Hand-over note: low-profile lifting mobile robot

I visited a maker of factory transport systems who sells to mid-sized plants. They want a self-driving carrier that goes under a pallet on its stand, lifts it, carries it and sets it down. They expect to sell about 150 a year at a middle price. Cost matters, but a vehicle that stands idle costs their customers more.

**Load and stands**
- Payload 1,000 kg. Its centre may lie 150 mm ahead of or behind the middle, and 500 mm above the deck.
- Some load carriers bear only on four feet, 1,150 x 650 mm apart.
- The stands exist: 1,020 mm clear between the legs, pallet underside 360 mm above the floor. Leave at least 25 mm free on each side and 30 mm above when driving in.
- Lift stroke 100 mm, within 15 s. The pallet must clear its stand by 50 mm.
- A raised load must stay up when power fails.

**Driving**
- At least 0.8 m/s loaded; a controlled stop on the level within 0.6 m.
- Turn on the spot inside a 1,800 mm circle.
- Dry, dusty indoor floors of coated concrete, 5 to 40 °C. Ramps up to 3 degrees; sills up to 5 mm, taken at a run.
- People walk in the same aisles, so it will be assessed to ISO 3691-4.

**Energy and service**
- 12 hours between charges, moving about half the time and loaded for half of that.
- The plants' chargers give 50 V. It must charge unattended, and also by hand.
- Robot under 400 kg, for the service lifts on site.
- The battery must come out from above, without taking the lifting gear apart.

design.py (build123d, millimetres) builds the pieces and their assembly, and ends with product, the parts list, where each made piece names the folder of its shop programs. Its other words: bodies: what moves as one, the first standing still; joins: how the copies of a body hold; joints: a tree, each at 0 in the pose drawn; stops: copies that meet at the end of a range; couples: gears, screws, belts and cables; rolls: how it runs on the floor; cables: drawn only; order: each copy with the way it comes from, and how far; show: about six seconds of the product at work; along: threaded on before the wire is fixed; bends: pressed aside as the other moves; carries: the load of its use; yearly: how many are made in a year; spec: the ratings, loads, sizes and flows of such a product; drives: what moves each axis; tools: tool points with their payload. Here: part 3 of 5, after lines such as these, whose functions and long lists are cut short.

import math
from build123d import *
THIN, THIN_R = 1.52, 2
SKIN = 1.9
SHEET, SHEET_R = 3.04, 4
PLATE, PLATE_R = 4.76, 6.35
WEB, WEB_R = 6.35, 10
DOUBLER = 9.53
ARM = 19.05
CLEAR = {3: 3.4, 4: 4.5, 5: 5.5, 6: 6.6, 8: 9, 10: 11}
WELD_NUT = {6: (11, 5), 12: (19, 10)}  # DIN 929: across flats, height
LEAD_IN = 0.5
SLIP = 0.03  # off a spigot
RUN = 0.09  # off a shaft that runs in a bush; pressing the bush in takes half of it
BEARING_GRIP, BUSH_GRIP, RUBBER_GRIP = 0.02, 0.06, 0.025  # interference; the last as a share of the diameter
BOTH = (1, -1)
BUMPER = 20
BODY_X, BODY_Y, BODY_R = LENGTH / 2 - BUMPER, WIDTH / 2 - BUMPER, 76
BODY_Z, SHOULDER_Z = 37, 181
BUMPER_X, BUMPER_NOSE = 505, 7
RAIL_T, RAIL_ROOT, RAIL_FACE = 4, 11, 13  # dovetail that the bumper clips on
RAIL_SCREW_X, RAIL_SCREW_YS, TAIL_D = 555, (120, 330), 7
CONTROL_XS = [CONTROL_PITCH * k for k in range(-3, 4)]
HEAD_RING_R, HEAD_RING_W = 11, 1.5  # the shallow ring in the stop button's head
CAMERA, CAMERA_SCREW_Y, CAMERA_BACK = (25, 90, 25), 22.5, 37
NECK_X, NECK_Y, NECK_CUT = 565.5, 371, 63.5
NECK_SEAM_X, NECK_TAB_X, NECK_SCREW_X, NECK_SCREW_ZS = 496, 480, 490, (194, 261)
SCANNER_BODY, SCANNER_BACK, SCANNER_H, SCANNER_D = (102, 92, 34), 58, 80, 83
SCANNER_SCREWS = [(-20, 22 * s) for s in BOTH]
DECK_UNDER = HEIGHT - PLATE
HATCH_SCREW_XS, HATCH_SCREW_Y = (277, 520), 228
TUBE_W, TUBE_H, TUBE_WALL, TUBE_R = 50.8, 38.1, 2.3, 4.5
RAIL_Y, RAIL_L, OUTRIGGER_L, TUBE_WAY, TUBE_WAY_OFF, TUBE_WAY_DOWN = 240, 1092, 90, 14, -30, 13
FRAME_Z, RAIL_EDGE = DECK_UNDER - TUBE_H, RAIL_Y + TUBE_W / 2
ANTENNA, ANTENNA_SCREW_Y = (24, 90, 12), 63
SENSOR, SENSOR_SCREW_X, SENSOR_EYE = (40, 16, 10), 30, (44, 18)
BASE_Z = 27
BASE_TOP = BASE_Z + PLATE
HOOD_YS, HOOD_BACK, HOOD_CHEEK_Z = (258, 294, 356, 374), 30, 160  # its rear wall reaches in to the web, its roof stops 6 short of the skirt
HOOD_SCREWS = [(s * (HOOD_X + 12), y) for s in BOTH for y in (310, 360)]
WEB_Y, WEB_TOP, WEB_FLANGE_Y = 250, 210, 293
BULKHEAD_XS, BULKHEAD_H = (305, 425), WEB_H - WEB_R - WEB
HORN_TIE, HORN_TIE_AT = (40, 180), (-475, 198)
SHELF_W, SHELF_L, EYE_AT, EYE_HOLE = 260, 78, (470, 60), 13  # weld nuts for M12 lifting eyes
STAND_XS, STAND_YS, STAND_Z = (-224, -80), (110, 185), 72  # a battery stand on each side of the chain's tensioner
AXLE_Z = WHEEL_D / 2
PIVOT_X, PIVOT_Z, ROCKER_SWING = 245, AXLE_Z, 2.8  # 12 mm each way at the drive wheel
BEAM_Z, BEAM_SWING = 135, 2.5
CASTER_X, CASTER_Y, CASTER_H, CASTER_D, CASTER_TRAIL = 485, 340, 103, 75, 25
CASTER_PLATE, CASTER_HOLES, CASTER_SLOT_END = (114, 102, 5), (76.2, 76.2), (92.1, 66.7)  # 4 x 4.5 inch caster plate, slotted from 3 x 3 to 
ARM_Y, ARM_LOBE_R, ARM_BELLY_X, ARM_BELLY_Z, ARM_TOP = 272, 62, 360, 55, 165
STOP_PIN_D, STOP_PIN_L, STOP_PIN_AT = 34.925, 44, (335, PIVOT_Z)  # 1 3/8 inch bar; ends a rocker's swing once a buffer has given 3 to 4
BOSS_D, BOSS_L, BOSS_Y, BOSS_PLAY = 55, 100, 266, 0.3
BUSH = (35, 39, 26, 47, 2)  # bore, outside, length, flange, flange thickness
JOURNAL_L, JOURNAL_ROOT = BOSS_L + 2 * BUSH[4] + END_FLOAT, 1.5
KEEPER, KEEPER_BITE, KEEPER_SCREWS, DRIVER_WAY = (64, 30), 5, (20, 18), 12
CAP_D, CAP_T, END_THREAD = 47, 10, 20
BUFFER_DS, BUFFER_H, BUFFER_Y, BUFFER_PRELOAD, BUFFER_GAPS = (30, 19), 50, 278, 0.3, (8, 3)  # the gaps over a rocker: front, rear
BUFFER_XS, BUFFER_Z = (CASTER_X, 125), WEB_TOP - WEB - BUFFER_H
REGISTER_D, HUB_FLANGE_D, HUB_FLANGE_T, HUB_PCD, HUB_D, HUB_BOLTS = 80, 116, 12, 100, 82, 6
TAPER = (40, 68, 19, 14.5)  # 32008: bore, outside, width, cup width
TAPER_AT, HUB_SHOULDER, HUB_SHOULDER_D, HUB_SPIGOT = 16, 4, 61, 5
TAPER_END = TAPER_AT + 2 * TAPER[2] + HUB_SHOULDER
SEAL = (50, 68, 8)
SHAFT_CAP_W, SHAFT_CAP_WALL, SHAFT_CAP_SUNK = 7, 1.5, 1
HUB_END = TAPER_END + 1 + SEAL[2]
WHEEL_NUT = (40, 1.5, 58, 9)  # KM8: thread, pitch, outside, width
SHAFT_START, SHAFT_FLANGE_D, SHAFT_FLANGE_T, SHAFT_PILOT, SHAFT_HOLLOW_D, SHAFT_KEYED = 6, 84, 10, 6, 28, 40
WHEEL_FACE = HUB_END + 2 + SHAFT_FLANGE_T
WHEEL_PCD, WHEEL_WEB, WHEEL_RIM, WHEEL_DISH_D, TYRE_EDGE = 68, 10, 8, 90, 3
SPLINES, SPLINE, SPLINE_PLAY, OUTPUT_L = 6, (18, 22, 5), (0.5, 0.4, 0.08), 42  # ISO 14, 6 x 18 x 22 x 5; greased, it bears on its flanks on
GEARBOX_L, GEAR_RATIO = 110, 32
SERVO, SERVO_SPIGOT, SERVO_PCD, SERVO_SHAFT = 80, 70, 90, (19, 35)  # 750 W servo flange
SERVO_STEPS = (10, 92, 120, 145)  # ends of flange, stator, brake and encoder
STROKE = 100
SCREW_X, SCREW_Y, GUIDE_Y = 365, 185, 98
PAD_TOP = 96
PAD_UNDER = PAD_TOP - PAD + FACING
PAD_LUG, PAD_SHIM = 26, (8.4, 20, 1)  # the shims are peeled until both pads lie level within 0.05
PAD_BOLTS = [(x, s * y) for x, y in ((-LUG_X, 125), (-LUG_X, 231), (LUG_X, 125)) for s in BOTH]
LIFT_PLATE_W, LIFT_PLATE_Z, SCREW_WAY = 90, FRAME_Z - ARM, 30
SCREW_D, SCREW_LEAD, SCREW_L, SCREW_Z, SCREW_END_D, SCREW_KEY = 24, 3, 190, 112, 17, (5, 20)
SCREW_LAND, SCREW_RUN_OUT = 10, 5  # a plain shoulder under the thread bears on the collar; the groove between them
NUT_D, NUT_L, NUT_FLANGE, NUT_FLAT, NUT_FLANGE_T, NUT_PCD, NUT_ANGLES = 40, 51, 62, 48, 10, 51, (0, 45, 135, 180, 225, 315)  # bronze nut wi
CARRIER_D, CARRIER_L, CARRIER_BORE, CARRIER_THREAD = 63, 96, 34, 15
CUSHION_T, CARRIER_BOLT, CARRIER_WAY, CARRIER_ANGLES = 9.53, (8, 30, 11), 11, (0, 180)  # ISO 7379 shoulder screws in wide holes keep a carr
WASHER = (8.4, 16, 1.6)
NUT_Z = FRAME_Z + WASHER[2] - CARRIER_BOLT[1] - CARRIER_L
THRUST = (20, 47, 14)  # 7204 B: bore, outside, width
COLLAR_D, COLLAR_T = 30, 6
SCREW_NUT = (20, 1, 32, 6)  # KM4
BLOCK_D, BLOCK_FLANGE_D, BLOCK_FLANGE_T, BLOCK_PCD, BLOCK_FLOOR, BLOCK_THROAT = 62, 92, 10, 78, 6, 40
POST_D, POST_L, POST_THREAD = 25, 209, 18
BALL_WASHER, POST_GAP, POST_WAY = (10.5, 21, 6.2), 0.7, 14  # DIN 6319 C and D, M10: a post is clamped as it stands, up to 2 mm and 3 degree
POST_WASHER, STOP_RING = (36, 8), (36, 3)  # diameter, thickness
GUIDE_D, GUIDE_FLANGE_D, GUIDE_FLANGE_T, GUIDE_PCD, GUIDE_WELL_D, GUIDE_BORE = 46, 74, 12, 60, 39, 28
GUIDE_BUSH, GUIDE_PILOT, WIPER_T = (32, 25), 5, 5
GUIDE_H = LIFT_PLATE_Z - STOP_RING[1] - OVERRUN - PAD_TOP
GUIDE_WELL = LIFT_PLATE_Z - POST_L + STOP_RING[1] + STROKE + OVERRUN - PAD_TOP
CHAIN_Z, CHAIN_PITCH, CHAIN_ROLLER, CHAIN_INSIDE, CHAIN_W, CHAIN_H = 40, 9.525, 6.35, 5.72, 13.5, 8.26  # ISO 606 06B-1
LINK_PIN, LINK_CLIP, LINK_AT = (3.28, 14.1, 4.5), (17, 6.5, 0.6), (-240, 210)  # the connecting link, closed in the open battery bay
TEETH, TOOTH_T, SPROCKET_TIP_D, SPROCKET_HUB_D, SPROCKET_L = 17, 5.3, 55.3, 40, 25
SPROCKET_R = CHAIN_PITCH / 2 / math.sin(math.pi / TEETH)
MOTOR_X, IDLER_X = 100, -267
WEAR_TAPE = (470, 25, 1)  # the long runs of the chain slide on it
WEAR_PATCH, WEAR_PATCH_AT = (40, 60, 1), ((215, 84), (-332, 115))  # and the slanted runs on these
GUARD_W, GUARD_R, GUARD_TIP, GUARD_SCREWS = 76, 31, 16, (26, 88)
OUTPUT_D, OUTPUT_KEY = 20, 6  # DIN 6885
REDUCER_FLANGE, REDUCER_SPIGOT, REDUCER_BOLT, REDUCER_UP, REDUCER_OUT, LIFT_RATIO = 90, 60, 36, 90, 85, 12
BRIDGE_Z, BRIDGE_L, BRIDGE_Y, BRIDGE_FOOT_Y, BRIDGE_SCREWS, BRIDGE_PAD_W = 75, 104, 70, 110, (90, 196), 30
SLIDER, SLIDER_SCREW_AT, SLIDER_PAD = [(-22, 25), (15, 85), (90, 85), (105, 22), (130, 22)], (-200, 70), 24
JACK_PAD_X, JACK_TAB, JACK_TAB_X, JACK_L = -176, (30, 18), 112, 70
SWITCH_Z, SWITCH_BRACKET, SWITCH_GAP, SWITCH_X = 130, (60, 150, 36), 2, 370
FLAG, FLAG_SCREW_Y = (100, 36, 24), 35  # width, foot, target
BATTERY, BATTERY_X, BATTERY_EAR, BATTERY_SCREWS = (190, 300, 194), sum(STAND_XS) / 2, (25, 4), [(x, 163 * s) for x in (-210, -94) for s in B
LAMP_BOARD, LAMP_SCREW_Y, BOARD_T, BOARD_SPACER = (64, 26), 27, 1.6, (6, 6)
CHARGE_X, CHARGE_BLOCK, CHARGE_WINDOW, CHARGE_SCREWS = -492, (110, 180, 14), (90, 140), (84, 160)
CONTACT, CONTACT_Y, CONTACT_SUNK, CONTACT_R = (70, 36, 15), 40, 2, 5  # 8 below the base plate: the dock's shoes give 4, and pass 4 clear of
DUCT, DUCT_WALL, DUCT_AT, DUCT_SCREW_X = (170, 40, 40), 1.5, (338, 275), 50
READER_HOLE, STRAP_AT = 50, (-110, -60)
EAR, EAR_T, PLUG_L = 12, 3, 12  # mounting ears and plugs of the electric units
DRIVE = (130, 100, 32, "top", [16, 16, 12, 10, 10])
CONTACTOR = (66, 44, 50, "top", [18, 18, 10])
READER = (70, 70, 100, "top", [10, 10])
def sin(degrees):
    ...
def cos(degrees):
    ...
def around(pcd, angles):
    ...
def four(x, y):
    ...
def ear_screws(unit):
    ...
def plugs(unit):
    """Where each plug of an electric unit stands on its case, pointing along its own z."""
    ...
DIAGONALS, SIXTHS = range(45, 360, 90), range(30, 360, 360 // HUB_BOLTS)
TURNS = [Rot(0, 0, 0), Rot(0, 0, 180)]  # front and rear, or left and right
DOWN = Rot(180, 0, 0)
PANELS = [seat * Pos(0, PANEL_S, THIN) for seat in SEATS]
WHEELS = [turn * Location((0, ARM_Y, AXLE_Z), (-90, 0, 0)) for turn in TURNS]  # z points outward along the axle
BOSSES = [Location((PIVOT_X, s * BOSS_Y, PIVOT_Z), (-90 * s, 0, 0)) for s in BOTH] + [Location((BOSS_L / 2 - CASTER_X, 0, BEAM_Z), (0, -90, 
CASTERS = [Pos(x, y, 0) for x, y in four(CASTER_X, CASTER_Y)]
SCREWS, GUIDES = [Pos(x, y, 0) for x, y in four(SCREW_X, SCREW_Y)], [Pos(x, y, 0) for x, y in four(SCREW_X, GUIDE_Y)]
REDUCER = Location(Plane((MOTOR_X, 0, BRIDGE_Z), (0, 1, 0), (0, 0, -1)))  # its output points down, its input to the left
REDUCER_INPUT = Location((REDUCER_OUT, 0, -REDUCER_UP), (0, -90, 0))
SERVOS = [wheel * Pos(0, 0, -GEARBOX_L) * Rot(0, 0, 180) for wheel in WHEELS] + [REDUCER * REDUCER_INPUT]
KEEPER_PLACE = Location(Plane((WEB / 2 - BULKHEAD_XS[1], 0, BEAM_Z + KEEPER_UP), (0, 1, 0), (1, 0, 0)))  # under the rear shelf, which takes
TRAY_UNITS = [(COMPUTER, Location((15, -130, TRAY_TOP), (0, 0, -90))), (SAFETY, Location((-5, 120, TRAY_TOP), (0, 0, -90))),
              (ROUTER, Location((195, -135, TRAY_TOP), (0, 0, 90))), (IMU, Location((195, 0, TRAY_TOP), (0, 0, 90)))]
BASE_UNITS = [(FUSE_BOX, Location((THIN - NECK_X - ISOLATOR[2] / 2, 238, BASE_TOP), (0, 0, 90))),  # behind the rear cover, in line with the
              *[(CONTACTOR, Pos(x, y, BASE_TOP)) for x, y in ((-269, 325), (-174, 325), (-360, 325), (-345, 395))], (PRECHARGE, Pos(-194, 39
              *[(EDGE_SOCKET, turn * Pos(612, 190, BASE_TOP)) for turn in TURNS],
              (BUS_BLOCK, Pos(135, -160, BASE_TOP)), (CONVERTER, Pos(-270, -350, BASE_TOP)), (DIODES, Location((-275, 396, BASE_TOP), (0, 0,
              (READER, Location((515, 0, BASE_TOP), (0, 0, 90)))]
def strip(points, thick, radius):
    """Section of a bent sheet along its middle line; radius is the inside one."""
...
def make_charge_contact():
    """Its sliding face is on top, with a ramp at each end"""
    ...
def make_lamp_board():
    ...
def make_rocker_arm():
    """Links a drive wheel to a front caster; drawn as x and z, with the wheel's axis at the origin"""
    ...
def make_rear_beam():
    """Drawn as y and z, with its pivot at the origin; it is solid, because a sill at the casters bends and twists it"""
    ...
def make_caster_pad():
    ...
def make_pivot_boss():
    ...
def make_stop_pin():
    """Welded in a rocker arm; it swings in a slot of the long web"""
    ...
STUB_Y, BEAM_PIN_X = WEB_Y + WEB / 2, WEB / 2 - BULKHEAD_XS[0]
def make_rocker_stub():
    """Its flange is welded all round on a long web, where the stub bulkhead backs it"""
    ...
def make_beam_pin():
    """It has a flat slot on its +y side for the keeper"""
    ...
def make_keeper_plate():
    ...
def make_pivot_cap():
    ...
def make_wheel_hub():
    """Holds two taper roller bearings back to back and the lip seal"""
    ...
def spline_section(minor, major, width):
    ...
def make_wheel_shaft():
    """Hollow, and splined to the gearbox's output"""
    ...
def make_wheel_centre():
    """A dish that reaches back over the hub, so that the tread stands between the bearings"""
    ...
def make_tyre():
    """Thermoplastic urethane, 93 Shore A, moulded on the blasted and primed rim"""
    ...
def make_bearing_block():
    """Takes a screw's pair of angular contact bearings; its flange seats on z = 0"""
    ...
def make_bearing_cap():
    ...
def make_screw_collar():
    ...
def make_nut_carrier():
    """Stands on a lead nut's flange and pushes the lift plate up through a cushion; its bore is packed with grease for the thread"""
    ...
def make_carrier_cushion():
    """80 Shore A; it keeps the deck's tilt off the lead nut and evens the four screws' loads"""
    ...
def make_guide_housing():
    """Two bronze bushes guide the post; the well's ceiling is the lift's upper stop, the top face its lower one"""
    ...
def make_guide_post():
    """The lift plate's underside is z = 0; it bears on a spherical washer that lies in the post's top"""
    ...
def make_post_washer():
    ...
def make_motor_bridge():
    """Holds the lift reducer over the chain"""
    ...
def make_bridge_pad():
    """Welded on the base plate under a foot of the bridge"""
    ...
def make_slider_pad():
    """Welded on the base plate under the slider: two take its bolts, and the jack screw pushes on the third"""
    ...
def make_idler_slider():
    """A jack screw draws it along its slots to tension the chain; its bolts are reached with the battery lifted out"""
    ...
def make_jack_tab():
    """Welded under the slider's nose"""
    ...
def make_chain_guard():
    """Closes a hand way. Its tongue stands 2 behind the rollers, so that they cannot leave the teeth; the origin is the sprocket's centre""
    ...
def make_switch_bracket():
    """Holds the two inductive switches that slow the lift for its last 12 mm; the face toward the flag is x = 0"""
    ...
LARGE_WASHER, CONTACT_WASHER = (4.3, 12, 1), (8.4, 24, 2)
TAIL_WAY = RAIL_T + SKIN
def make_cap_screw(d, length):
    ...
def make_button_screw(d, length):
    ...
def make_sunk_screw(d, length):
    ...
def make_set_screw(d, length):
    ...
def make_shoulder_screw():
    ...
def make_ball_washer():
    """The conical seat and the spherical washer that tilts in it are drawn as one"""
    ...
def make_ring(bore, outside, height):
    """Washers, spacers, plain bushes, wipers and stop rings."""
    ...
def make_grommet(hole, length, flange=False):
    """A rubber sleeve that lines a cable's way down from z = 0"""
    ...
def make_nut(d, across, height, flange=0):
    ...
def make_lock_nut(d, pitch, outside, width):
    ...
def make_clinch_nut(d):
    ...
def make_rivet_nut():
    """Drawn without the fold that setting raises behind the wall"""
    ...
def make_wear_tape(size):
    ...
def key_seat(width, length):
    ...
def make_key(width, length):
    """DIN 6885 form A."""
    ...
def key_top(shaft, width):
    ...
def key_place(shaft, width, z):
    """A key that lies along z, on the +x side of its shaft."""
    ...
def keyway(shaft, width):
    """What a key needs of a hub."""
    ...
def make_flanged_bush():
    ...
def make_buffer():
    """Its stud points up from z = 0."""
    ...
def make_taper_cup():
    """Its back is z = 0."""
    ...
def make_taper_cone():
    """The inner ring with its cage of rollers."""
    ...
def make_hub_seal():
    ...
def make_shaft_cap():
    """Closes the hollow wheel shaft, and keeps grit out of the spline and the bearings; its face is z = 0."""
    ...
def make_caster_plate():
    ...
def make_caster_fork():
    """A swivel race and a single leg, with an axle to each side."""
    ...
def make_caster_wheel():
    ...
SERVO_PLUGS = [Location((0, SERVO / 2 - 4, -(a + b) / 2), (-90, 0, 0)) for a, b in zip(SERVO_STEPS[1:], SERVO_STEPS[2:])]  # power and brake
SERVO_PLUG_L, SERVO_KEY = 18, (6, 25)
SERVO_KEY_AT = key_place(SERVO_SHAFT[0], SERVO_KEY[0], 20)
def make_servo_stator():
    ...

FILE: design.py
def make_servo_rotor():
    """Shaft, magnets, brake disc and encoder disc."""
    d, length = SERVO_SHAFT
    _, stator, brake, end = SERVO_STEPS
    with BuildPart() as rotor:
        revolve(half_section((0, length), (d / 2 - 0.5, length), (d / 2, length - 0.5), (d / 2, 2), (9.95, 2), (9.95, -12.1), (20.5, -12.1), (20.5, 8.1 - stator), (6, 8.1 - stator), (6, -stator - 2), (30, -stator - 2),
                             (30, -stator - 6), (6, -stator - 6), (6, -brake - 8), (20, -brake - 8), (20, -brake - 10), (0, -brake - 10)), Axis.Z)
        with Locations(SERVO_KEY_AT):
            add(key_seat(*SERVO_KEY), mode=Mode.SUBTRACT)
    return rotor.part


def servo_back(k, room, plug_d):
    start, end = SERVO_STEPS[k + 1:k + 3]
    with BuildPart() as back:
        revolve(half_section((room[0], -start), (SERVO / 2 - 1, -start), (SERVO / 2 - 1, -end), (room[2], -end), (room[2], -start - room[1]), (room[0], -start - room[1])), Axis.Z)
        with Locations(SERVO_PLUGS[k]):
            Cylinder(plug_d / 2, SERVO_PLUG_L, align=LOW)
    return back.part


def make_servo_brake():
    return servo_back(0, (32, 6.3, 6.5), 20)


def make_servo_encoder():
    return servo_back(1, (24, 16, 0), 14)


def motor_adapter():
    """The face that takes the servo, on z = 0, with the room for the input's hub."""
    with BuildPart() as cut:
        revolve(half_section((0, 0), (SERVO_SPIGOT / 2, 0), (SERVO_SPIGOT / 2, 4), (17.05, 4), (17.05, 48), (0, 48)), Axis.Z)
        with Locations(around(SERVO_PCD, DIAGONALS)):
            Cylinder(6 / 2, 16, align=LOW)
    return cut.part

def make_gear_input(reach=47.9):
    """Keyed hub and pinion; the servo's face is z = 0."""
    d, length = SERVO_SHAFT
    with BuildPart() as hub:
        revolve(half_section((d / 2 + LEAD_IN, 6), (17, 6), (17, 40), (6, 40), (6, reach), (0, reach), (0, length), (d / 2, length), (d / 2, 6 + LEAD_IN)), Axis.Z)
        add(keyway(d, SERVO_KEY[0]), mode=Mode.SUBTRACT)
    return hub.part


def carrier_room(depth):
    return half_section((0, 4), (12.55, 4), (12.55, -12), (30.05, -12), (30.05, -depth), (0, -depth))


def gear_output(depth, d, length):
    """Planet carrier and output shaft."""
    with BuildPart() as output:
        revolve(half_section((0, length), (d / 2 - 1, length), (d / 2, length - 1), (d / 2, 4), (12.5, 4), (12.5, -12.1), (30, -12.1), (30, 0.1 - depth), (0, 0.1 - depth)), Axis.Z)
    return output.part


GEARBOX_ROOM = GEARBOX_L - 48
REDUCER_SHAFT, REDUCER_KEY = BRIDGE_Z - CHAIN_Z + TOOTH_T / 2 + 2, (20, 25)  # the key's length and place


def make_gearbox_case():
    with BuildPart() as case:
        Cylinder(HUB_FLANGE_D / 2, HUB_FLANGE_T, align=HIGH)
        Cylinder((REGISTER_D - SLIP) / 2, 4, align=LOW)
        Cylinder(SERVO / 2, GEARBOX_L - 25, align=HIGH)
        with BuildSketch(Plane.XY.offset(-GEARBOX_L)):
            RectangleRounded(SERVO, SERVO, 8)
        extrude(amount=26)
        revolve(carrier_room(GEARBOX_ROOM), Axis.Z, mode=Mode.SUBTRACT)
        with Locations((0, 0, -GEARBOX_L)):
            add(motor_adapter(), mode=Mode.SUBTRACT)
        with Locations(around(HUB_PCD, SIXTHS)):
            Hole(8 / 2, HUB_FLANGE_T)
    return case.part


def make_gearbox_output():
    minor, major, width = (size - play for size, play in zip(SPLINE, SPLINE_PLAY))
    with BuildPart() as output:
        add(gear_output(GEARBOX_ROOM, major, OUTPUT_L))
        with BuildSketch(Plane.XY.offset(SHAFT_START - 1)):
            Circle(major)
            add(spline_section(minor, major + 1, width), mode=Mode.SUBTRACT)
        extrude(amount=OUTPUT_L, mode=Mode.SUBTRACT)
    return output.part


def make_reducer_case():
    with BuildPart() as case:
        with BuildSketch():
            RectangleRounded(REDUCER_FLANGE, REDUCER_FLANGE, 6)
            with GridLocations(2 * REDUCER_BOLT, 2 * REDUCER_BOLT, 2, 2):
                Circle(6 / 2, mode=Mode.SUBTRACT)
        extrude(amount=-HUB_FLANGE_T)
        Cylinder(REDUCER_SPIGOT / 2, 4, align=LOW)
        Cylinder(SERVO / 2 - 1, REDUCER_UP, align=HIGH)
        with BuildSketch(Plane(REDUCER_INPUT)):
            RectangleRounded(SERVO, SERVO, 8)
        extrude(amount=REDUCER_OUT + SERVO / 2)
        revolve(carrier_room(REDUCER_UP + 10), Axis.Z, mode=Mode.SUBTRACT)
        with Locations(REDUCER_INPUT):
            add(motor_adapter(), mode=Mode.SUBTRACT)
            Cylinder(8, REDUCER_OUT, align=LOW, mode=Mode.SUBTRACT)
    return case.part


def make_reducer_output():
    with BuildPart() as output:
        add(gear_output(REDUCER_UP + 10, OUTPUT_D, REDUCER_SHAFT))
        with Locations(key_place(OUTPUT_D, OUTPUT_KEY, REDUCER_KEY[1])):
            add(key_seat(OUTPUT_KEY, REDUCER_KEY[0]), mode=Mode.SUBTRACT)
    return output.part


def make_reducer_input():
    return make_gear_input(reach=REDUCER_OUT - 30.5)


# Bought: lift

SPROCKET_TOP = CHAIN_Z - TOOTH_T / 2 + SPROCKET_L
BEARINGS_Z = SCREW_Z - COLLAR_T - 2 * THRUST[2]
SCREW_KEY_AT, SET_SCREW_Z = key_place(SCREW_END_D, SCREW_KEY[0], SPROCKET_TOP - SPROCKET_L / 2), 13


def make_lead_screw():
    """The thread stands at its major diameter, and runs out over a plain shoulder; z counts from the floor."""
    top, end, journal = SCREW_Z + SCREW_L, CHAIN_Z - TOOTH_T / 2 - 1, THRUST[0] / 2
    land, start = SCREW_Z + SCREW_LAND, SCREW_Z + SCREW_LAND + SCREW_RUN_OUT
    with BuildPart() as lead_screw:
        revolve(half_section((0, end), (SCREW_END_D / 2, end), (SCREW_END_D / 2, SPROCKET_TOP), (journal, SPROCKET_TOP), (journal, SCREW_Z), (SCREW_D / 2, SCREW_Z),
                             (SCREW_D / 2, land), (journal, land), (journal, start), (SCREW_D / 2, start), (SCREW_D / 2, top), (0, top)), Axis.Z)
        chamfer(rims(lead_screw.part, (SCREW_END_D / 2, end), (SCREW_D / 2, top)), 1)
        with Locations(SCREW_KEY_AT):
            add(key_seat(*SCREW_KEY), mode=Mode.SUBTRACT)
    return lead_screw.part


def make_lead_nut():
    """The flange's upper face is z = 0."""
    with BuildPart() as nut:
        Cylinder(NUT_FLANGE / 2, NUT_FLANGE_T, align=HIGH)
        Box(NUT_FLANGE, NUT_FLAT, NUT_FLANGE_T, align=HIGH, mode=Mode.INTERSECT)
        Cylinder((NUT_D - SLIP) / 2, NUT_L - NUT_FLANGE_T, align=LOW)
        chamfer(rims(nut.part, ((NUT_D - SLIP) / 2, NUT_L - NUT_FLANGE_T)), 0.8)
        with Locations(around(NUT_PCD, NUT_ANGLES)):
            Hole(CLEAR[6] / 2)
        Hole(SCREW_D / 2 + 0.2)
    return nut.part


def make_thrust_outer():
    _, outside, width = THRUST
    with BuildPart() as ring:
        revolve(half_section((16.8, 1), (19, 1), (19, 0), (outside / 2 - 1, 0), (outside / 2, 1), (outside / 2, width - 1), (outside / 2 - 1, width), (19, width), (19, width - 1), (16.8, width - 1)), Axis.Z)
    return ring.part


def make_thrust_inner():
    bore, width = THRUST[0] - BEARING_GRIP / 2, THRUST[2]  # a ring's bore lies under its size
    with BuildPart() as ring:
        revolve(half_section((bore / 2, 0), (15, 0), (15, 1), (16.75, 1), (16.75, width - 1), (15, width - 1), (15, width), (bore / 2, width)), Axis.Z)
    return ring.part


def sprocket_teeth():
    """A tooth gap lies on +x."""
    seat = 0.52 * CHAIN_ROLLER
    with BuildSketch() as teeth:
        Circle(SPROCKET_TIP_D / 2)
        with PolarLocations(SPROCKET_R, TEETH):
            Circle(seat, mode=Mode.SUBTRACT)
            flank = [(-seat * sin(25), seat * cos(25)), (4 * cos(25) - seat * sin(25), seat * cos(25) + 4 * sin(25))]
            Polygon(*[(x, -y) for x, y in flank], *flank[::-1], align=None, mode=Mode.SUBTRACT)
    return teeth.sketch


def make_sprocket(bore, key):
    with BuildPart() as sprocket:
        extrude(sprocket_teeth(), TOOTH_T / 2, both=True)
        Cylinder(SPROCKET_HUB_D / 2, SPROCKET_L - TOOTH_T / 2, align=LOW)
        Hole(bore / 2)
        add(keyway(bore, key), mode=Mode.SUBTRACT)
        with Locations(Location((SPROCKET_HUB_D / 2, 0, SET_SCREW_Z), (0, 90, 0))):
            Hole(6 / 2, SPROCKET_HUB_D / 2)
    return sprocket.part


def make_idler_wheel():
    with BuildPart() as wheel:
        extrude(sprocket_teeth(), TOOTH_T / 2, both=True)
        Cylinder(SPROCKET_HUB_D / 2, 9)
        Hole(12.05)
    return wheel.part


SLIDER_Z = BASE_TOP + ARM
JACK_Z = SLIDER_Z - JACK_TAB[1] / 2


def make_idler_stud():
    seat = SLIDER_Z - CHAIN_Z
    with BuildPart() as stud:
        revolve(half_section((0, -6.5), (14, -6.5), (14, -4.6), (12, -4.6), (12, 4.6), (14, 4.6), (14, seat), (4, seat), (4, seat + 17), (0, seat + 17)), Axis.Z)
    return stud.part


# The chain runs anticlockwise round the screws, and the other way round the drive sprocket and the idler
CHAIN_WHEELS = [(SCREW_X, SCREW_Y, 1), (-SCREW_X, SCREW_Y, 1), (IDLER_X, 0, -1), (-SCREW_X, -SCREW_Y, 1), (SCREW_X, -SCREW_Y, 1), (MOTOR_X, 0, -1)]


def chain_headings():
    """The way in which the chain leaves each sprocket, in degrees."""
    pairs = zip(CHAIN_WHEELS, CHAIN_WHEELS[1:] + CHAIN_WHEELS[:1])
    return [math.degrees(math.atan2(v - y, u - x) - math.asin((t - s) * SPROCKET_R / math.hypot(u - x, v - y))) for (x, y, s), (u, v, t) in pairs]


def chain_point(k, heading, out=0):
    """Where the chain has this heading on sprocket k, moved to its right by out."""
    x, y, s = CHAIN_WHEELS[k % len(CHAIN_WHEELS)]
    return Vector(x, y) + Vector(sin(heading), -cos(heading)) * (s * SPROCKET_R + out)


def chain_stretches():
    """For each sprocket: the heading that arrives, the wrap, and the straight run that leaves."""
    leave = chain_headings()
    return [(leave[k - 1], s * (s * (leave[k] - leave[k - 1]) % 360), chain_point(k + 1, leave[k]) - chain_point(k, leave[k])) for k, (_, _, s) in enumerate(CHAIN_WHEELS)]


def chain_rollers():
    """Each roller's centre, and the angle of a seated roller on each sprocket."""
    stretches = chain_stretches()
    pitches = sum(abs(wrap) / 360 * TEETH + run.length / CHAIN_PITCH for _, wrap, run in stretches)
    step, rollers, phases, s = pitches / (2 * round(pitches / 2)), [], [], 0
    for k, (arrive, wrap, run) in enumerate(stretches):
        way = CHAIN_WHEELS[k][2]
        phases.append(arrive + way * (s * 360 / TEETH - 90))
        while s < abs(wrap) / 360 * TEETH:
            rollers.append(chain_point(k, arrive + way * s * 360 / TEETH))
            s += step
        s -= abs(wrap) / 360 * TEETH
        while s < run.length / CHAIN_PITCH - 1e-6:
            rollers.append(chain_point(k, arrive + wrap) + run.normalized() * s * CHAIN_PITCH)
            s += step
        s -= run.length / CHAIN_PITCH
    return rollers, phases


def chain_outline(out):
    with BuildSketch() as outline:
        with BuildLine():
            for k, (arrive, wrap, _) in enumerate(chain_stretches()):
                ThreePointArc(*[chain_point(k, arrive + wrap * f, out) for f in (0, 0.5, 1)])
                Line(chain_point(k, arrive + wrap, out), chain_point(k + 1, arrive + wrap, out))
        make_face()
    return outline.sketch


def link_place():
    """Midway between the two rollers that the connecting link joins, on a run along x."""
    near, far = sorted(chain_rollers()[0], key=lambda roller: (roller - Vector(LINK_AT)).length)[:2]
    return Pos((near + far) / 2)


def make_connecting_link():
    """Two riveted pins, and the spring clip that lies in their grooves; its plates are drawn with the chain's"""
    (d, length, head), (clip_l, clip_w, clip_t) = LINK_PIN, LINK_CLIP
    with BuildPart() as link:
        with BuildSketch(Plane.XY.offset(CHAIN_W / 2 - 1)):
            SlotOverall(clip_l, clip_w)
            with Locations((-CHAIN_PITCH / 2, 0)):
                Rectangle(clip_l, d / 2, align=(Align.MIN, Align.CENTER), mode=Mode.SUBTRACT)
        extrude(amount=clip_t)
        with Locations((0, 0, -CHAIN_W / 2)), GridLocations(CHAIN_PITCH, 0, 2, 1):
            Cylinder(d / 2, length, align=LOW)
            Cylinder(head / 2, 1, align=LOW)
    return link.part


def make_chain():
    """Its straight link plates are drawn as two bands"""
    band = chain_outline(CHAIN_H / 2) - chain_outline(-CHAIN_H / 2)
    with BuildPart() as chain:
        for s in BOTH:
            extrude(Plane.XY.offset(s * CHAIN_INSIDE / 2) * band, (CHAIN_W - CHAIN_INSIDE) / 2 - 1, dir=(0, 0, s))
        with Locations(chain_rollers()[0]):
            Cylinder(CHAIN_ROLLER / 2, CHAIN_INSIDE)
        with Locations(link_place()), GridLocations(CHAIN_PITCH, 0, 2, 1):
            Hole(LINK_PIN[0] / 2 + SLIP)
    return chain.part


SPROCKETS = [Location((x, y, 0), (0, 0, phase)) for (x, y, _), phase in zip(CHAIN_WHEELS, chain_rollers()[1])]
SPINDLES, IDLER, DRIVE_SPROCKET = [SPROCKETS[k] for k in (0, 1, 3, 4)], SPROCKETS[2], SPROCKETS[5]
SWITCH_L, SWITCH_NOSE = 46, SWITCH_X - SCREW_X + FLAG[1] / 3 + 8 - SHEET / 2 - SWITCH_GAP
SWITCHES = [Location((SWITCH_X, 0, SWITCH_Z + z), (0, 90, 0)) for z in (0, STROKE)]


def make_end_switch():
    with BuildPart() as switch:
        with Locations((0, 0, -SWITCH_NOSE)):
            Cylinder(6, SWITCH_L, align=LOW)
    return switch.part


# Bought: electrics

def make_unit(unit):
    """A cased electric unit on two mounting ears, with its plugs in their sockets"""
    length, width, height, _, sizes = unit
    with BuildPart() as case:
        with BuildSketch():
            RectangleRounded(length, width, 4)
        extrude(amount=height)
        chamfer(case.edges().group_by(Axis.Z)[-1], 1.5)
        with BuildSketch():
            RectangleRounded(length + 2 * EAR, min(width - 10, 40), 4)
            with Locations(ear_screws(unit)):
                Circle(CLEAR[4] / 2, mode=Mode.SUBTRACT)
        extrude(amount=EAR_T)
        for place, d in zip(plugs(unit), sizes):
            with Locations(place):
                Cylinder(d / 2 + 1, 3, align=LOW)
                Cylinder(d / 2, PLUG_L, align=LOW)
    return case.part


def make_faced_unit(unit, face):
    """A unit with a knob, a socket or a cone on its front"""
    with BuildPart() as case:
        add(make_unit(unit))
        with Locations((0, 0, unit[2])):
            if face == "knob":
                Cylinder(22, 8, align=LOW)
                Box(40, 12, 24, align=LOW)
            elif face == "socket":
                Cylinder(22, 24, align=LOW)
                with GridLocations(16, 0, 2, 1):
                    Cylinder(4, 48, mode=Mode.SUBTRACT)
            else:
                Cone(8, 27, 10, align=HIGH, mode=Mode.SUBTRACT)
    return case.part


def make_code_reader():
    """Looks down through the base plate"""
    with BuildPart() as reader:
        add(make_unit(READER))
        Cone(READER_HOLE / 2, 10, 60, align=LOW, mode=Mode.SUBTRACT)
    return reader.part


BATTERY_PLUGS = [Location((x, BATTERY[1] / 2, BATTERY[2] - 26), (-90, 0, 0)) for x in (-20, 25)] + [Location((0, -BATTERY[1] / 2, BATTERY[2] - 26), (90, 0, 0))]  # power, data, key


def make_battery():
    with BuildPart() as battery:
        Box(*BATTERY, align=LOW)
        fillet(battery.edges().filter_by(Axis.Z), 6)
        with BuildSketch():
            RectangleRounded(STAND_XS[1] - STAND_XS[0], BATTERY[1] + 2 * BATTERY_EAR[0], 6)
        extrude(amount=BATTERY_EAR[1])
        with Locations([(x - BATTERY_X, y) for x, y in BATTERY_SCREWS]):
            Hole(CLEAR[6] / 2)
        with Locations([(0, s * 100, BATTERY[2]) for s in BOTH]):
            Box(110, 30, 24, mode=Mode.SUBTRACT)  # grips
        for place, d in zip(BATTERY_PLUGS, (28, 12, 8)):
            with Locations(place):
                Cylinder(d / 2, PLUG_L, align=LOW)
    return battery.part


SCANNER_PLUGS = [Location((-SCANNER_BACK, 12 * s, 12), (0, -90, 0)) for s in BOTH]  # supply and safety outputs; Ethernet


def make_scanner():
    length, width, height = SCANNER_BODY
    r = SCANNER_D / 2
    with BuildPart() as scanner:
        with BuildSketch(), Locations((length / 2 - SCANNER_BACK, 0)):
            RectangleRounded(length, width, 8)
        extrude(amount=height)
        revolve(half_section((0, height), (36, height), (33, height + 3), (27, height + 7), (r - 3, SCANNER_H - 23), (r, SCANNER_H - 4), (r, SCANNER_H - 1), (r - 1, SCANNER_H), (0, SCANNER_H)), Axis.Z)
        with Locations(SCANNER_SCREWS):
            Hole(4 / 2, 10)
        with Locations(SCANNER_PLUGS):
            Cylinder(6, 6, align=LOW)
    return scanner.part


def make_camera():
    """Its back is x = 0."""
    depth, width, height = CAMERA
    with BuildPart() as camera:
        with BuildSketch(Plane.YZ):
            SlotOverall(width, height)
        extrude(amount=depth)
        with Locations([Location((0, s * CAMERA_SCREW_Y, 0), (0, 90, 0)) for s in BOTH]):
            Hole(3 / 2, 7)
        with Locations([Location((depth, y, 0), (0, 90, 0)) for y in (-28, -10, 10, 28)]):
            Hole(5, 1)
    return camera.part


ANTENNA_PLUG = Location((-ANTENNA[0] / 2, TUBE_WAY_OFF, -TUBE_WAY_DOWN), (0, -90, 0))
SENSOR_PLUG = Location((0, SENSOR[1] / 2, -DOUBLER - SENSOR[2] / 2), (-90, 0, 0))


def under_deck(size, ears, plug, ledge):
    """A flat unit that is screwed under a window's ledge"""
    with BuildPart() as unit:
        with Locations((0, 0, -ledge)):
            Box(*size, align=HIGH)
        with BuildSketch(Plane.XY.offset(-ledge)):
            SlotCenterPoint((0, 0), ears[0], 10)
            with Locations(ears):
                Circle(CLEAR[3] / 2, mode=Mode.SUBTRACT)
        extrude(amount=-EAR_T)
        with Locations(plug):
            Cylinder(3, 4, align=LOW)
    return unit.part


ANTENNA_SCREWS, SENSOR_SCREWS = [(0, s * ANTENNA_SCREW_Y) for s in BOTH], [(s * SENSOR_SCREW_X, 0) for s in BOTH]


def make_antenna():
    return under_deck(ANTENNA, ANTENNA_SCREWS, ANTENNA_PLUG, PLATE)


def make_pallet_sensor():
    """Its face lies against the window, and senses a seated pallet through it"""
    with BuildPart() as sensor:
        add(under_deck(SENSOR, SENSOR_SCREWS, SENSOR_PLUG, DOUBLER))
        Box(*SENSOR[:2], DOUBLER, align=HIGH)
    return sensor.part


CONTROL_DEPTH = 34  # behind the plate


def make_control_body(bezel_d, bezel_h):
    """The fixed part of a 22 mm control."""
    with BuildPart() as body:
        revolve(half_section((0, -CONTROL_DEPTH), (10, -CONTROL_DEPTH), (10, -16), (11, -16), (11, 0), (bezel_d / 2, 0), (bezel_d / 2, bezel_h - 1), (bezel_d / 2 - 1.5, bezel_h), (9.05, bezel_h), (9.05, -8), (0, -8)), Axis.Z)
    return body.part


def make_stop_head():
    with BuildPart() as head:
        with BuildSketch(Plane.XZ):
            with BuildLine():
                Polyline((0, 21), (0, -3), (9, -3), (9, 10), (18.5, 10), (19, 12), (19, 14))
                ThreePointArc((19, 14), (17.8, 17), (15, 18.6))
                RadiusArc((15, 18.6), (0, 21), -48)
            make_face()
            with Locations((HEAD_RING_R, 20)):
                Circle(HEAD_RING_W / 2, mode=Mode.SUBTRACT)
        revolve(axis=Axis.Z)
    return head.part


def make_button_cap():
    with BuildPart() as cap:
        revolve(half_section((0, -5), (9, -5), (9, 1.8), (8.4, 2.4), (0, 2.4)), Axis.Z)
    return cap.part


def make_key_barrel():
    with BuildPart() as barrel:
        revolve(half_section((0, -8), (9, -8), (9, 4), (8, 5), (0, 5)), Axis.Z)
        Box(2, 10, 12, mode=Mode.SUBTRACT)
    return barrel.part


def make_selector_knob(blade):
    with BuildPart() as knob:
        revolve(half_section((0, -8), (9, -8), (9, 6), (7.5, 7.5), (0, 7.5)), Axis.Z)
        with BuildSketch(Plane.XY.offset(4)):
            SlotOverall(blade, 7, rotation=90)
        extrude(amount=8)
        chamfer(knob.edges().group_by(Axis.Z)[-1], 1.2)
    return knob.part


def make_bumper():
    """A rubber switching edge with closed ends, grooved for its rail."""
    with BuildPart() as bumper:
        with BuildSketch(Plane((BUMPER_X, -BODY_Y, 0), (0, -1, 0), (1, 0, 0))) as outside:
            Rectangle(BUMPER, BUMPER, align=(Align.MIN, Align.CENTER))
            fillet(outside.vertices().group_by(Axis.X)[-1], BUMPER_NOSE)
        sweep(path=bumper_path(BUMPER_X))
        with BuildSketch(Plane((BUMPER_X + RAIL_T, -BODY_Y, 0), (0, -1, 0), (1, 0, 0))):
            Polygon(*rail_section(), align=None)
        sweep(path=bumper_path(BUMPER_X + RAIL_T), mode=Mode.SUBTRACT)
    return bumper.part


DUCT_BEAD = (0.6, 2)  # what the lid hooks under


def mirrored(half):
    return half + [(-y, z) for y, z in half[::-1]]


def make_duct():
    """A slotted wiring duct along x"""
    length, width, height = DUCT
    y, top, (bead, deep) = width / 2, height - DUCT_WALL, DUCT_BEAD
    with BuildPart() as duct:
        with BuildSketch(Plane.YZ):
            Polygon(*mirrored([(y, 0), (y, top - deep), (y + bead, top - deep), (y, top), (y - DUCT_WALL, top), (y - DUCT_WALL, DUCT_WALL)]), align=None)
        extrude(amount=length / 2, both=True)
        with Locations((0, 0, height / 2)), GridLocations(20, 0, 8, 1):
            Box(8, 2 * width, height - 16, mode=Mode.SUBTRACT)
        with GridLocations(2 * DUCT_SCREW_X, 0, 2, 1):
            Hole(CLEAR[4] / 2)
    return duct.part


def make_duct_lid():
    length, width, height = DUCT
    y, top, (bead, deep) = width / 2, height - DUCT_WALL, DUCT_BEAD
    with BuildPart() as lid:
        with BuildSketch(Plane.YZ):
            Polygon(*mirrored([(y + bead, top), (y + bead, top - deep), (y, top - deep), (y + bead, top - 2 * deep), (y + bead + 1, top - 2 * deep), (y + bead + 1, height)])[::-1], align=None)
        extrude(amount=length / 2, both=True)
    return lid.part


def make_earth_strap():
    """Hangs under the base plate and trails on the floor"""
    with BuildPart() as strap:
        extrude(Plane.XZ * strip([(10, -1), (-14, -1), (-40, 1 - BASE_Z), (-70, 1 - BASE_Z)], 2, 10), 10, both=True)
        Hole(CLEAR[4] / 2)
    return strap.part


def on(places, spots, z=0, flip=False):
    """A place for each spot on each place, at height z; flipped, a screw comes from below."""
    return [place * Pos(x, y, z) * (DOWN if flip else Pos()) for place in places for x, y in spots]


HERE = [Pos()]
ORIGIN = [(0, 0)]
OUT_X, OUT_Y = Rot(0, 90, 0), Rot(-90, 0, 0)  # z points along +x, along +y
ARMS = [Plane.XZ.location * Pos(0, AXLE_Z, z) for z in (-ARM_Y - ARM, ARM_Y)]
UNITS = [place for _, place in TRAY_UNITS + BASE_UNITS]
CONTROLS = [PANELS[0] * Pos(x, 0) for x in CONTROL_XS] + [PANELS[1] * Pos(CONTROL_XS[0], 0)]
STOPS = [CONTROLS[0], CONTROLS[7]]
RAILS = [turn * Pos(0, 0, BODY_Z + BUMPER / 2) for turn in TURNS]
CONTACTS = [Pos(CHARGE_X, s * CONTACT_Y, BASE_TOP + CONTACT_SUNK) * DOWN for s in BOTH]
KEEPER_SPOTS = [(s * KEEPER_SCREWS[0], KEEPER_SCREWS[1]) for s in BOTH]
SLIDER_SPOTS = [(SLIDER_SCREW_AT[0], s * SLIDER_SCREW_AT[1]) for s in BOTH]
LIFT_PADS = [turn * Pos(SCREW_X, 0) for turn in TURNS]
CHAIN_GUARDS = on(LIFT_PADS, [(0, s * SCREW_Y) for s in BOTH], CHAIN_Z)
CARRIER_SPOTS = around(NUT_PCD, CARRIER_ANGLES)
FLAG_SPOTS = [(0, s * FLAG_SCREW_Y) for s in BOTH]
DUCTS = [Pos(x, y, WEB_TOP) for x, y in four(*DUCT_AT)]
LUGS = [Location((CHARGE_X, s * CONTACT_Y, BASE_TOP + CHARGE_BLOCK[2] + CONTACT_WASHER[2]), (0, 0, 90 if s > 0 else 0)) for s in BOTH]
LAMP_SPOTS = [(s * LAMP_SCREW_Y, 0) for s in BOTH]
BLOCK_SPOTS = on([Pos(CHARGE_X, 0)], four(CHARGE_SCREWS[0] / 2, CHARGE_SCREWS[1] / 2), BASE_TOP + CHARGE_BLOCK[2])
NECK_NUTS = [turn * Location((NECK_SCREW_X, s * (NECK_Y - 2 * THIN), z), (90 * s, 0, 0)) for turn in TURNS for s in BOTH for z in NECK_SCREW_ZS]
RAIL_NUTS = on([place * hole for place in RAILS for hole in RAIL_HOLES], ORIGIN, -RAIL_T - SKIN, True)
CROSS_TUBES = [Location((s * x, 0, DECK_UNDER), (0, 0, 90 * s)) for s in BOTH for x in HATCH_SCREW_XS]

if __name__ == "__main__":
    long_web, end_bulkhead, lift_pad, caster_pad, boss = make_long_web(), make_end_bulkhead(), make_lift_pad(), make_caster_pad(), make_pivot_boss()
    arm, bush, pivot_cap, stub, buffer, hood_cheek = make_rocker_arm(), make_flanged_bush(), make_pivot_cap(), make_rocker_stub(), make_buffer(), make_hood_cheek()
    hub, shaft, centre, tyre, cup, cone, seal = make_wheel_hub(), make_wheel_shaft(), make_wheel_centre(), make_tyre(), make_taper_cup(), make_taper_cone(), make_hub_seal()
    gearbox, gearbox_output, gearbox_input, wheel_nut = make_gearbox_case(), make_gearbox_output(), make_gear_input(), make_lock_nut(*WHEEL_NUT)
    stator, rotor, brake, encoder = make_servo_stator(), make_servo_rotor(), make_servo_brake(), make_servo_encoder()
    caster_plate, fork, caster_wheel = make_caster_plate(), make_caster_fork(), make_caster_wheel()
    block, bearing_cap, collar, outer, inner = make_bearing_block(), make_bearing_cap(), make_screw_collar(), make_thrust_outer(), make_thrust_inner()
    lead_screw, lead_nut, carrier, screw_nut = make_lead_screw(), make_lead_nut(), make_nut_carrier(), make_lock_nut(*SCREW_NUT)
    sprocket, screw_key, set_screw = make_sprocket(SCREW_END_D, SCREW_KEY[0]), make_key(*SCREW_KEY), make_set_screw(6, 8)
    guide, post, post_washer = make_guide_housing(), make_guide_post(), make_post_washer()
    guide_bush, wiper, stop_ring = make_ring(POST_D, GUIDE_BUSH[0] + BUSH_GRIP, GUIDE_BUSH[1]), make_ring(POST_D - RUN, GUIDE_BUSH[0] + BUSH_GRIP, WIPER_T), make_ring(POST_D * (1 - RUBBER_GRIP), *STOP_RING)
    rim, rail, cross_tube, outrigger, lift_plate = make_deck_rim(), make_deck_rail(), make_deck_cross_tube(), make_deck_outrigger(), make_lift_plate()
    radio_frame, radio_window, antenna = make_radio_frame(), make_radio_window(), make_antenna()
    corner_plate, corner_bar, sensor_window, pallet_sensor = make_corner_plate(), make_corner_bar(), make_sensor_window(), make_pallet_sensor()
    skirt_side, skirt_end, skirt_pad, m4x6 = make_skirt_side(), make_skirt_end(), make_skirt_pad(), make_button_screw(4, 6)
    seat, cheek, lens, neck_side, neck_end = make_panel_seat(), make_recess_cheek(), make_lamp_lens(), make_neck_side(), make_neck_end()
    bumper, bumper_rail, end_carrier, scanner, scanner_stand, lamp_stand = make_bumper(), make_bumper_rail(), make_end_carrier(), make_scanner(), make_scanner_stand(), make_lamp_stand()
    lamp_board, board_spacer, contact = make_lamp_board(), make_ring(3.2, *BOARD_SPACER), make_charge_contact()
    stop_pin, horn_tie, bridge_pad, slider_pad, rivet_nut = make_stop_pin(), make_horn_tie(), make_bridge_pad(), make_slider_pad(), make_rivet_nut()
    pad_lug, pad_shim, cushion, shoulder_screw, ball_washer = make_pad_lug(), make_ring(*PAD_SHIM), make_carrier_cushion(), make_shoulder_screw(), make_ball_washer()

    battery_stand, shoulder_stand, panel_rib, chain_guard, washer8 = make_battery_stand(), make_shoulder_stand(), make_panel_rib(), make_chain_guard(), make_ring(*WASHER)
    battery_nut, eye_nut = make_nut(6, *WELD_NUT[6]), make_nut(12, *WELD_NUT[12])
    drive, contactor, end_switch, switch_nut = make_unit(DRIVE), make_unit(CONTACTOR), make_end_switch(), make_nut(12, 17, 4)
    clinch3, clinch4 = make_clinch_nut(3), make_clinch_nut(4)
    stop_body, stop_head, button_body, button_cap, control_nut = make_control_body(29.5, 6), make_stop_head(), make_control_body(25, 2.2), make_button_cap(), make_nut(22, 25, 4)
    selector_body, selector_knob, duct, duct_lid = make_control_body(25, 3), make_selector_knob(20), make_duct(), make_duct_lid()
    m3x6, m3x8, m3x12, m4x8, m6x10 = make_button_screw(3, 6), make_cap_screw(3, 8), make_cap_screw(3, 12), make_button_screw(4, 8), make_button_screw(6, 10)
    m4x8_cap, m6x12, m6x20, m10x45 = make_cap_screw(4, 8), make_cap_screw(6, 12), make_cap_screw(6, 20), make_cap_screw(10, 45)
    m8x20, m8x25, m8x40, m10x16 = make_cap_screw(8, 20), make_cap_screw(8, 25), make_cap_screw(8, 40), make_cap_screw(10, 16)
    sunk4, sunk8, sunk8_long, sunk10 = make_sunk_screw(4, 10), make_sunk_screw(8, 20), make_sunk_screw(8, 40), make_sunk_screw(10, 25)
    nut8, large_washer, m3x5, m4x20, sunk4_long = make_nut(8, 13, 8, 17.9), make_ring(*LARGE_WASHER), make_button_screw(3, 5), make_cap_screw(4, 20), make_sunk_screw(4, 16)
    tube_grommet, tail_grommet = make_grommet(TUBE_WAY, TUBE_W, flange=True), make_grommet(TAIL_D, TAIL_WAY)

    assembly = Compound(children=[
        Pos(0, 0, BASE_Z) * make_base_plate(),  # Base plate-1
        *[turn * Pos(0, WEB_Y, BASE_TOP) * long_web for turn in TURNS],  # Long web
        Location(Plane.YZ.offset(BULKHEAD_XS[0])) * Pos(0, BASE_TOP) * make_drive_bulkhead(),  # Drive bulkhead-1
        Location(Plane.YZ.offset(PIVOT_X)) * Pos(0, BASE_TOP) * make_stub_bulkhead(),  # Stub bulkhead-1
        Location(Plane.YZ.offset(-BULKHEAD_XS[0])) * Pos(0, BASE_TOP) * make_pin_bulkhead(),  # Pin bulkhead-1
        *[turn * Pos(BULKHEAD_XS[1], 0, BASE_TOP) * end_bulkhead for turn in TURNS],  # End bulkhead
        *[Pos(HORN_TIE_AT[0], s * HORN_TIE_AT[1], WEB_TOP) * horn_tie for s in BOTH],  # Horn tie
        *[place * pad_lug for place in on(LIFT_PADS, PAD_BOLTS, PAD_UNDER - PAD_SHIM[2])],  # Pad lug
        *[place * pad_shim for place in on(LIFT_PADS, PAD_BOLTS, PAD_UNDER - PAD_SHIM[2])],  # Pad shim
        *[place * lift_pad for place in on(LIFT_PADS, ORIGIN, PAD_UNDER)],  # Lift pad
        *[place * m8x25 for place in on(LIFT_PADS, PAD_BOLTS, PAD_TOP)],  # Pad bolt
        *[place * eye_nut for place in on(TURNS, [(EYE_AT[0], s * EYE_AT[1]) for s in BOTH], WEB_TOP - WEB, True)],  # Weld nut
        *[Pos(BATTERY_X, 0, BASE_TOP) * turn * Pos(0, sum(STAND_YS) / 2) * battery_stand for turn in TURNS],  # Battery stand
        *[place * battery_nut for place in on(HERE, BATTERY_SCREWS, STAND_Z - SHEET, True)],  # Battery nut
        *[Pos(MOTOR_X, s * BRIDGE_SCREWS[1] / 2, BASE_TOP) * bridge_pad for s in BOTH],  # Bridge pad
        *[place * slider_pad for place in on(HERE, SLIDER_SPOTS + [(JACK_PAD_X, 0)], BASE_TOP)],  # Slider pad
        *[Pos(0, s * (SCREW_Y + SPROCKET_R), BASE_TOP) * make_wear_tape(WEAR_TAPE) for s in BOTH],  # Wear tape
        *[Pos(x, s * y, BASE_TOP) * make_wear_tape(WEAR_PATCH) for x, y in WEAR_PATCH_AT for s in BOTH],  # Wear patch
        *[place * stub for place in on(BOSSES[:2], ORIGIN, STUB_Y - BOSS_Y)],  # Rocker stub
        Location(Plane((BEAM_PIN_X, 0, BEAM_Z), (0, -1, 0), (-1, 0, 0))) * make_beam_pin(),  # Beam pin-1
        KEEPER_PLACE * make_keeper_plate(),  # Keeper plate-1
        *[place * make_cap_screw(6, 16) for place in on([KEEPER_PLACE], KEEPER_SPOTS, DOUBLER)],  # Keeper screw
        *[Pos(x, s * BUFFER_Y, WEB_TOP - WEB) * buffer for s in BOTH for x in BUFFER_XS],  # Buffer
        *[Pos(-CASTER_X, s * BUFFER_Y, WEB_TOP - WEB) * buffer for s in BOTH],  # Buffer
        Pos(0, 0, BASE_TOP) * make_left_hood(),  # Left hood-1
        Pos(0, 0, BASE_TOP) * make_right_hood(),  # Right hood-1
        *[turn * Plane.XZ.location * Pos(0, BASE_TOP, -HOOD_YS[3]) * hood_cheek for turn in TURNS],  # Hood cheek
        *[place * m4x6 for place in on(TURNS, HOOD_SCREWS, BASE_TOP + THIN)],  # Hood screw

        *[place * arm for place in ARMS],  # Rocker arm
        Location(Plane.YZ.offset(-CASTER_X)) * Pos(0, BEAM_Z) * make_rear_beam(),  # Rear beam-1
        *[place * boss for place in BOSSES],  # Pivot boss
        *[Location((STOP_PIN_AT[0], s * (ARM_Y + ARM), STOP_PIN_AT[1]), (90 * s, 0, 0)) * stop_pin for s in BOTH],  # Stop pin
        *[place * end * bush for place in BOSSES for end in (DOWN, Pos(0, 0, BOSS_L))],  # Pivot bush
        *[place * pivot_cap for place in on(BOSSES, ORIGIN, JOURNAL_L - BUSH[4])],  # Pivot cap
        *[place * sunk10 for place in on(BOSSES, ORIGIN, JOURNAL_L - BUSH[4] + CAP_T)],  # Pivot screw
        *[place * Pos(0, 0, CASTER_H) * TURNS[k // 2] * caster_pad for k, place in enumerate(CASTERS)],  # Caster pad
        *[place * caster_plate for place in CASTERS],  # Caster plate
        *[place * fork for place in CASTERS],  # Caster fork
        *[place * Pos(-CASTER_TRAIL, 0, CASTER_D / 2) * Rot(90 * s, 0, 0) * caster_wheel for place in CASTERS for s in BOTH],  # Caster wheel
        *[place * m10x16 for place in on(CASTERS, four(CASTER_HOLES[0] / 2, CASTER_HOLES[1] / 2), CASTER_H - CASTER_PLATE[2], True)],  # Caster bolt

        *[place * hub for place in WHEELS],  # Wheel hub
        *[place * end * cup for place in WHEELS for end in (Pos(0, 0, TAPER_AT + TAPER[2]) * DOWN, Pos(0, 0, TAPER_END - TAPER[2]))],  # Wheel bearing cup
        *[place * end * cone for place in WHEELS for end in (Pos(0, 0, TAPER_AT + TAPER[2]) * DOWN, Pos(0, 0, TAPER_END - TAPER[2]))],  # Wheel bearing cone
        *[place * seal for place in on(WHEELS, ORIGIN, HUB_END - SEAL[2])],  # Hub seal
        *[place * shaft for place in WHEELS],  # Wheel shaft
        *[place * make_shaft_cap() for place in on(WHEELS, ORIGIN, WHEEL_FACE + SHAFT_PILOT - SHAFT_CAP_SUNK)],  # Shaft cap
        *[place * wheel_nut for place in on(WHEELS, ORIGIN, TAPER_AT - WHEEL_NUT[3])],  # Wheel lock nut
        *[place * centre for place in WHEELS],  # Wheel centre
        *[place * tyre for place in WHEELS],  # Tyre
        *[place * m8x20 for place in on(WHEELS, around(WHEEL_PCD, SIXTHS), WHEEL_FACE + WHEEL_WEB)],  # Wheel bolt
        *[place * m8x40 for place in on(WHEELS, around(HUB_PCD, SIXTHS), ARM + HUB_FLANGE_T)],  # Hub bolt
        *[place * gearbox for place in WHEELS],  # Gearbox case
        *[place * gearbox_output for place in WHEELS],  # Gearbox output
        *[place * gearbox_input for place in SERVOS[:2]],  # Gearbox input
        *[place * stator for place in SERVOS],  # Servo stator
        *[place * rotor for place in SERVOS],  # Servo rotor
        *[place * SERVO_KEY_AT * make_key(*SERVO_KEY) for place in SERVOS],  # Servo key
        *[place * brake for place in SERVOS],  # Servo brake
        *[place * encoder for place in SERVOS],  # Servo encoder
        *[place * m6x20 for place in on(SERVOS, around(SERVO_PCD, DIAGONALS), -SERVO_STEPS[0], True)],  # Servo bolt

        *[place * block for place in on(SCREWS, ORIGIN, PAD_TOP)],  # Bearing block
        *[place * Pos(0, 0, BEARINGS_Z + k * THRUST[2]) * outer for place in SCREWS for k in range(2)],  # Screw bearing outer ring
        *[place * Pos(0, 0, BEARINGS_Z + k * THRUST[2]) * inner for place in SCREWS for k in range(2)],  # Screw bearing inner ring
        *[place * bearing_cap for place in on(SCREWS, ORIGIN, PAD_TOP + BLOCK_FLANGE_T)],  # Bearing cap
        *[place * m8x25 for place in on(SCREWS, around(BLOCK_PCD, DIAGONALS), PAD_TOP + BLOCK_FLANGE_T + SHEET)],  # Block bolt
        *[place * lead_screw for place in SPINDLES],  # Lead screw
        *[place * collar for place in on(SPINDLES, ORIGIN, SCREW_Z - COLLAR_T)],  # Screw collar
        *[place * screw_nut for place in on(SPINDLES, ORIGIN, BEARINGS_Z - SCREW_NUT[3])],  # Screw lock nut
        *[place * SCREW_KEY_AT * screw_key for place in SPINDLES],  # Screw key
        *[place * sprocket for place in on(SPINDLES, ORIGIN, CHAIN_Z)],  # Screw sprocket
        *[place * Pos(key_top(SCREW_END_D, SCREW_KEY[0]) + 8, 0, CHAIN_Z + SET_SCREW_Z) * OUT_X * set_screw for place in SPINDLES],  # Set screw
        DRIVE_SPROCKET * Pos(key_top(OUTPUT_D, OUTPUT_KEY) + 8, 0, CHAIN_Z + SET_SCREW_Z) * OUT_X * set_screw,  # Set screw-5
        *[place * lead_nut for place in on(SCREWS, ORIGIN, NUT_Z)],  # Lead nut
        *[place * carrier for place in on(SCREWS, ORIGIN, NUT_Z)],  # Nut carrier
        *[place * m6x20 for place in on(SCREWS, around(NUT_PCD, NUT_ANGLES), NUT_Z - NUT_FLANGE_T, True)],  # Nut bolt
        *[place * cushion for place in on(SCREWS, ORIGIN, NUT_Z + CARRIER_L)],  # Carrier cushion
        *[place * washer8 for place in on(SCREWS, CARRIER_SPOTS, FRAME_Z)],  # Carrier washer
        *[place * shoulder_screw for place in on(SCREWS, CARRIER_SPOTS, FRAME_Z + WASHER[2])],  # Carrier bolt
        *[place * guide for place in on(GUIDES, ORIGIN, PAD_TOP)],  # Guide housing
        *[place * Pos(0, 0, PAD_TOP + z) * guide_bush for place in GUIDES for z in (GUIDE_WELL, GUIDE_H - WIPER_T - GUIDE_BUSH[1])],  # Guide bush
        *[place * wiper for place in on(GUIDES, ORIGIN, PAD_TOP + GUIDE_H - WIPER_T)],  # Guide wiper
        *[place * m6x20 for place in on(GUIDES, around(GUIDE_PCD, DIAGONALS), PAD_TOP + GUIDE_FLANGE_T)],  # Guide bolt
        *[place * post for place in on(GUIDES, ORIGIN, LIFT_PLATE_Z)],  # Guide post
        *[place * Pos(0, 0, LIFT_PLATE_Z - z) * stop_ring for place in GUIDES for z in (POST_L, STOP_RING[1])],  # Stop ring
        *[place * post_washer for place in on(GUIDES, ORIGIN, LIFT_PLATE_Z - POST_L, True)],  # Post washer
        *[place * sunk8 for place in on(GUIDES, ORIGIN, LIFT_PLATE_Z - POST_L - POST_WASHER[1], True)],  # Washer screw
        *[place * ball_washer for place in on(GUIDES, ORIGIN, LIFT_PLATE_Z - BALL_WASHER[2]) + on(GUIDES, ORIGIN, FRAME_Z + BALL_WASHER[2], True)],  # Spherical washer
        *[place * m10x45 for place in on(GUIDES, ORIGIN, FRAME_Z + BALL_WASHER[2])],  # Post bolt
        Pos(MOTOR_X, 0, BASE_TOP + WEB) * make_motor_bridge(),  # Motor bridge-1
        *[place * m6x12 for place in on([Pos(MOTOR_X, 0)], four(BRIDGE_SCREWS[0] / 2, BRIDGE_SCREWS[1] / 2), BASE_TOP + WEB + PLATE)],  # Bridge screw
        REDUCER * make_reducer_case(),  # Reducer case-1
        DRIVE_SPROCKET * Pos(0, 0, BRIDGE_Z) * DOWN * make_reducer_output(),  # Reducer output-1
        SERVOS[2] * make_reducer_input(),  # Reducer input-1
        *[place * m6x12 for place in on([REDUCER], four(REDUCER_BOLT, REDUCER_BOLT), PLATE)],  # Reducer bolt
        DRIVE_SPROCKET * key_place(OUTPUT_D, OUTPUT_KEY, BRIDGE_Z - REDUCER_KEY[1]) * make_key(OUTPUT_KEY, REDUCER_KEY[0]),  # Reducer key-1
        DRIVE_SPROCKET * Pos(0, 0, CHAIN_Z) * make_sprocket(OUTPUT_D, OUTPUT_KEY),  # Drive sprocket-1
        Pos(IDLER_X, 0, SLIDER_Z) * make_idler_slider(),  # Idler slider-1
        Location(Plane.YZ.offset(IDLER_X + JACK_TAB_X)) * Pos(0, JACK_Z) * make_jack_tab(),  # Jack tab-1
        Pos(JACK_PAD_X + SLIDER_PAD / 2 + JACK_L, 0, JACK_Z) * OUT_X * make_cap_screw(8, JACK_L),  # Jack screw-1
        IDLER * Pos(0, 0, CHAIN_Z) * make_idler_stud(),  # Idler stud-1
        IDLER * Pos(0, 0, CHAIN_Z) * make_idler_wheel(),  # Idler sprocket-1
        Pos(IDLER_X, 0, SLIDER_Z + WEB) * nut8,  # Idler nut-1
        *[place * washer8 for place in on(HERE, SLIDER_SPOTS, SLIDER_Z + WEB)],  # Slider washer
        *[place * m8x20 for place in on(HERE, SLIDER_SPOTS, SLIDER_Z + WEB + WASHER[2])],  # Slider bolt
        Pos(0, 0, CHAIN_Z) * make_chain(),  # Chain-1
        Pos(0, 0, CHAIN_Z) * link_place() * make_connecting_link(),  # Connecting link-1
        *[place * chain_guard for place in CHAIN_GUARDS],  # Chain guard
        *[turn * Pos(BULKHEAD_XS[1] + WEB / 2 + SHEET, s * SCREW_Y + e * GUARD_SCREWS[0], GUARD_SCREWS[1]) * OUT_X * m4x8_cap for turn in TURNS for s in BOTH for e in BOTH],  # Guard screw
        Pos(SWITCH_X, 0, PAD_TOP) * make_switch_bracket(),  # Switch bracket-1
        *[Pos(SWITCH_X + SWITCH_BRACKET[2] - 12, s * SWITCH_BRACKET[0] / 3, PAD_TOP + SHEET) * m6x12 for s in BOTH],  # Bracket screw
        *[place * end_switch for place in SWITCHES],  # End switch
        *[place * Pos(0, 0, z) * switch_nut for place in SWITCHES for z in (SHEET, -4)],  # Switch nut

        Pos(0, 0, DECK_UNDER) * make_deck_plate(),  # Deck plate-1
        *[turn * Pos(0, 0, DECK_UNDER) * rim for turn in TURNS],  # Deck rim
        *[turn * Pos(0, RAIL_Y, DECK_UNDER) * rail for turn in TURNS],  # Deck rail
        *[place * cross_tube for place in CROSS_TUBES],  # Deck cross tube
        *[place * Pos(TUBE_WAY_OFF, TUBE_W / 2, -TUBE_WAY_DOWN) * OUT_Y * tube_grommet for place in CROSS_TUBES],  # Tube grommet
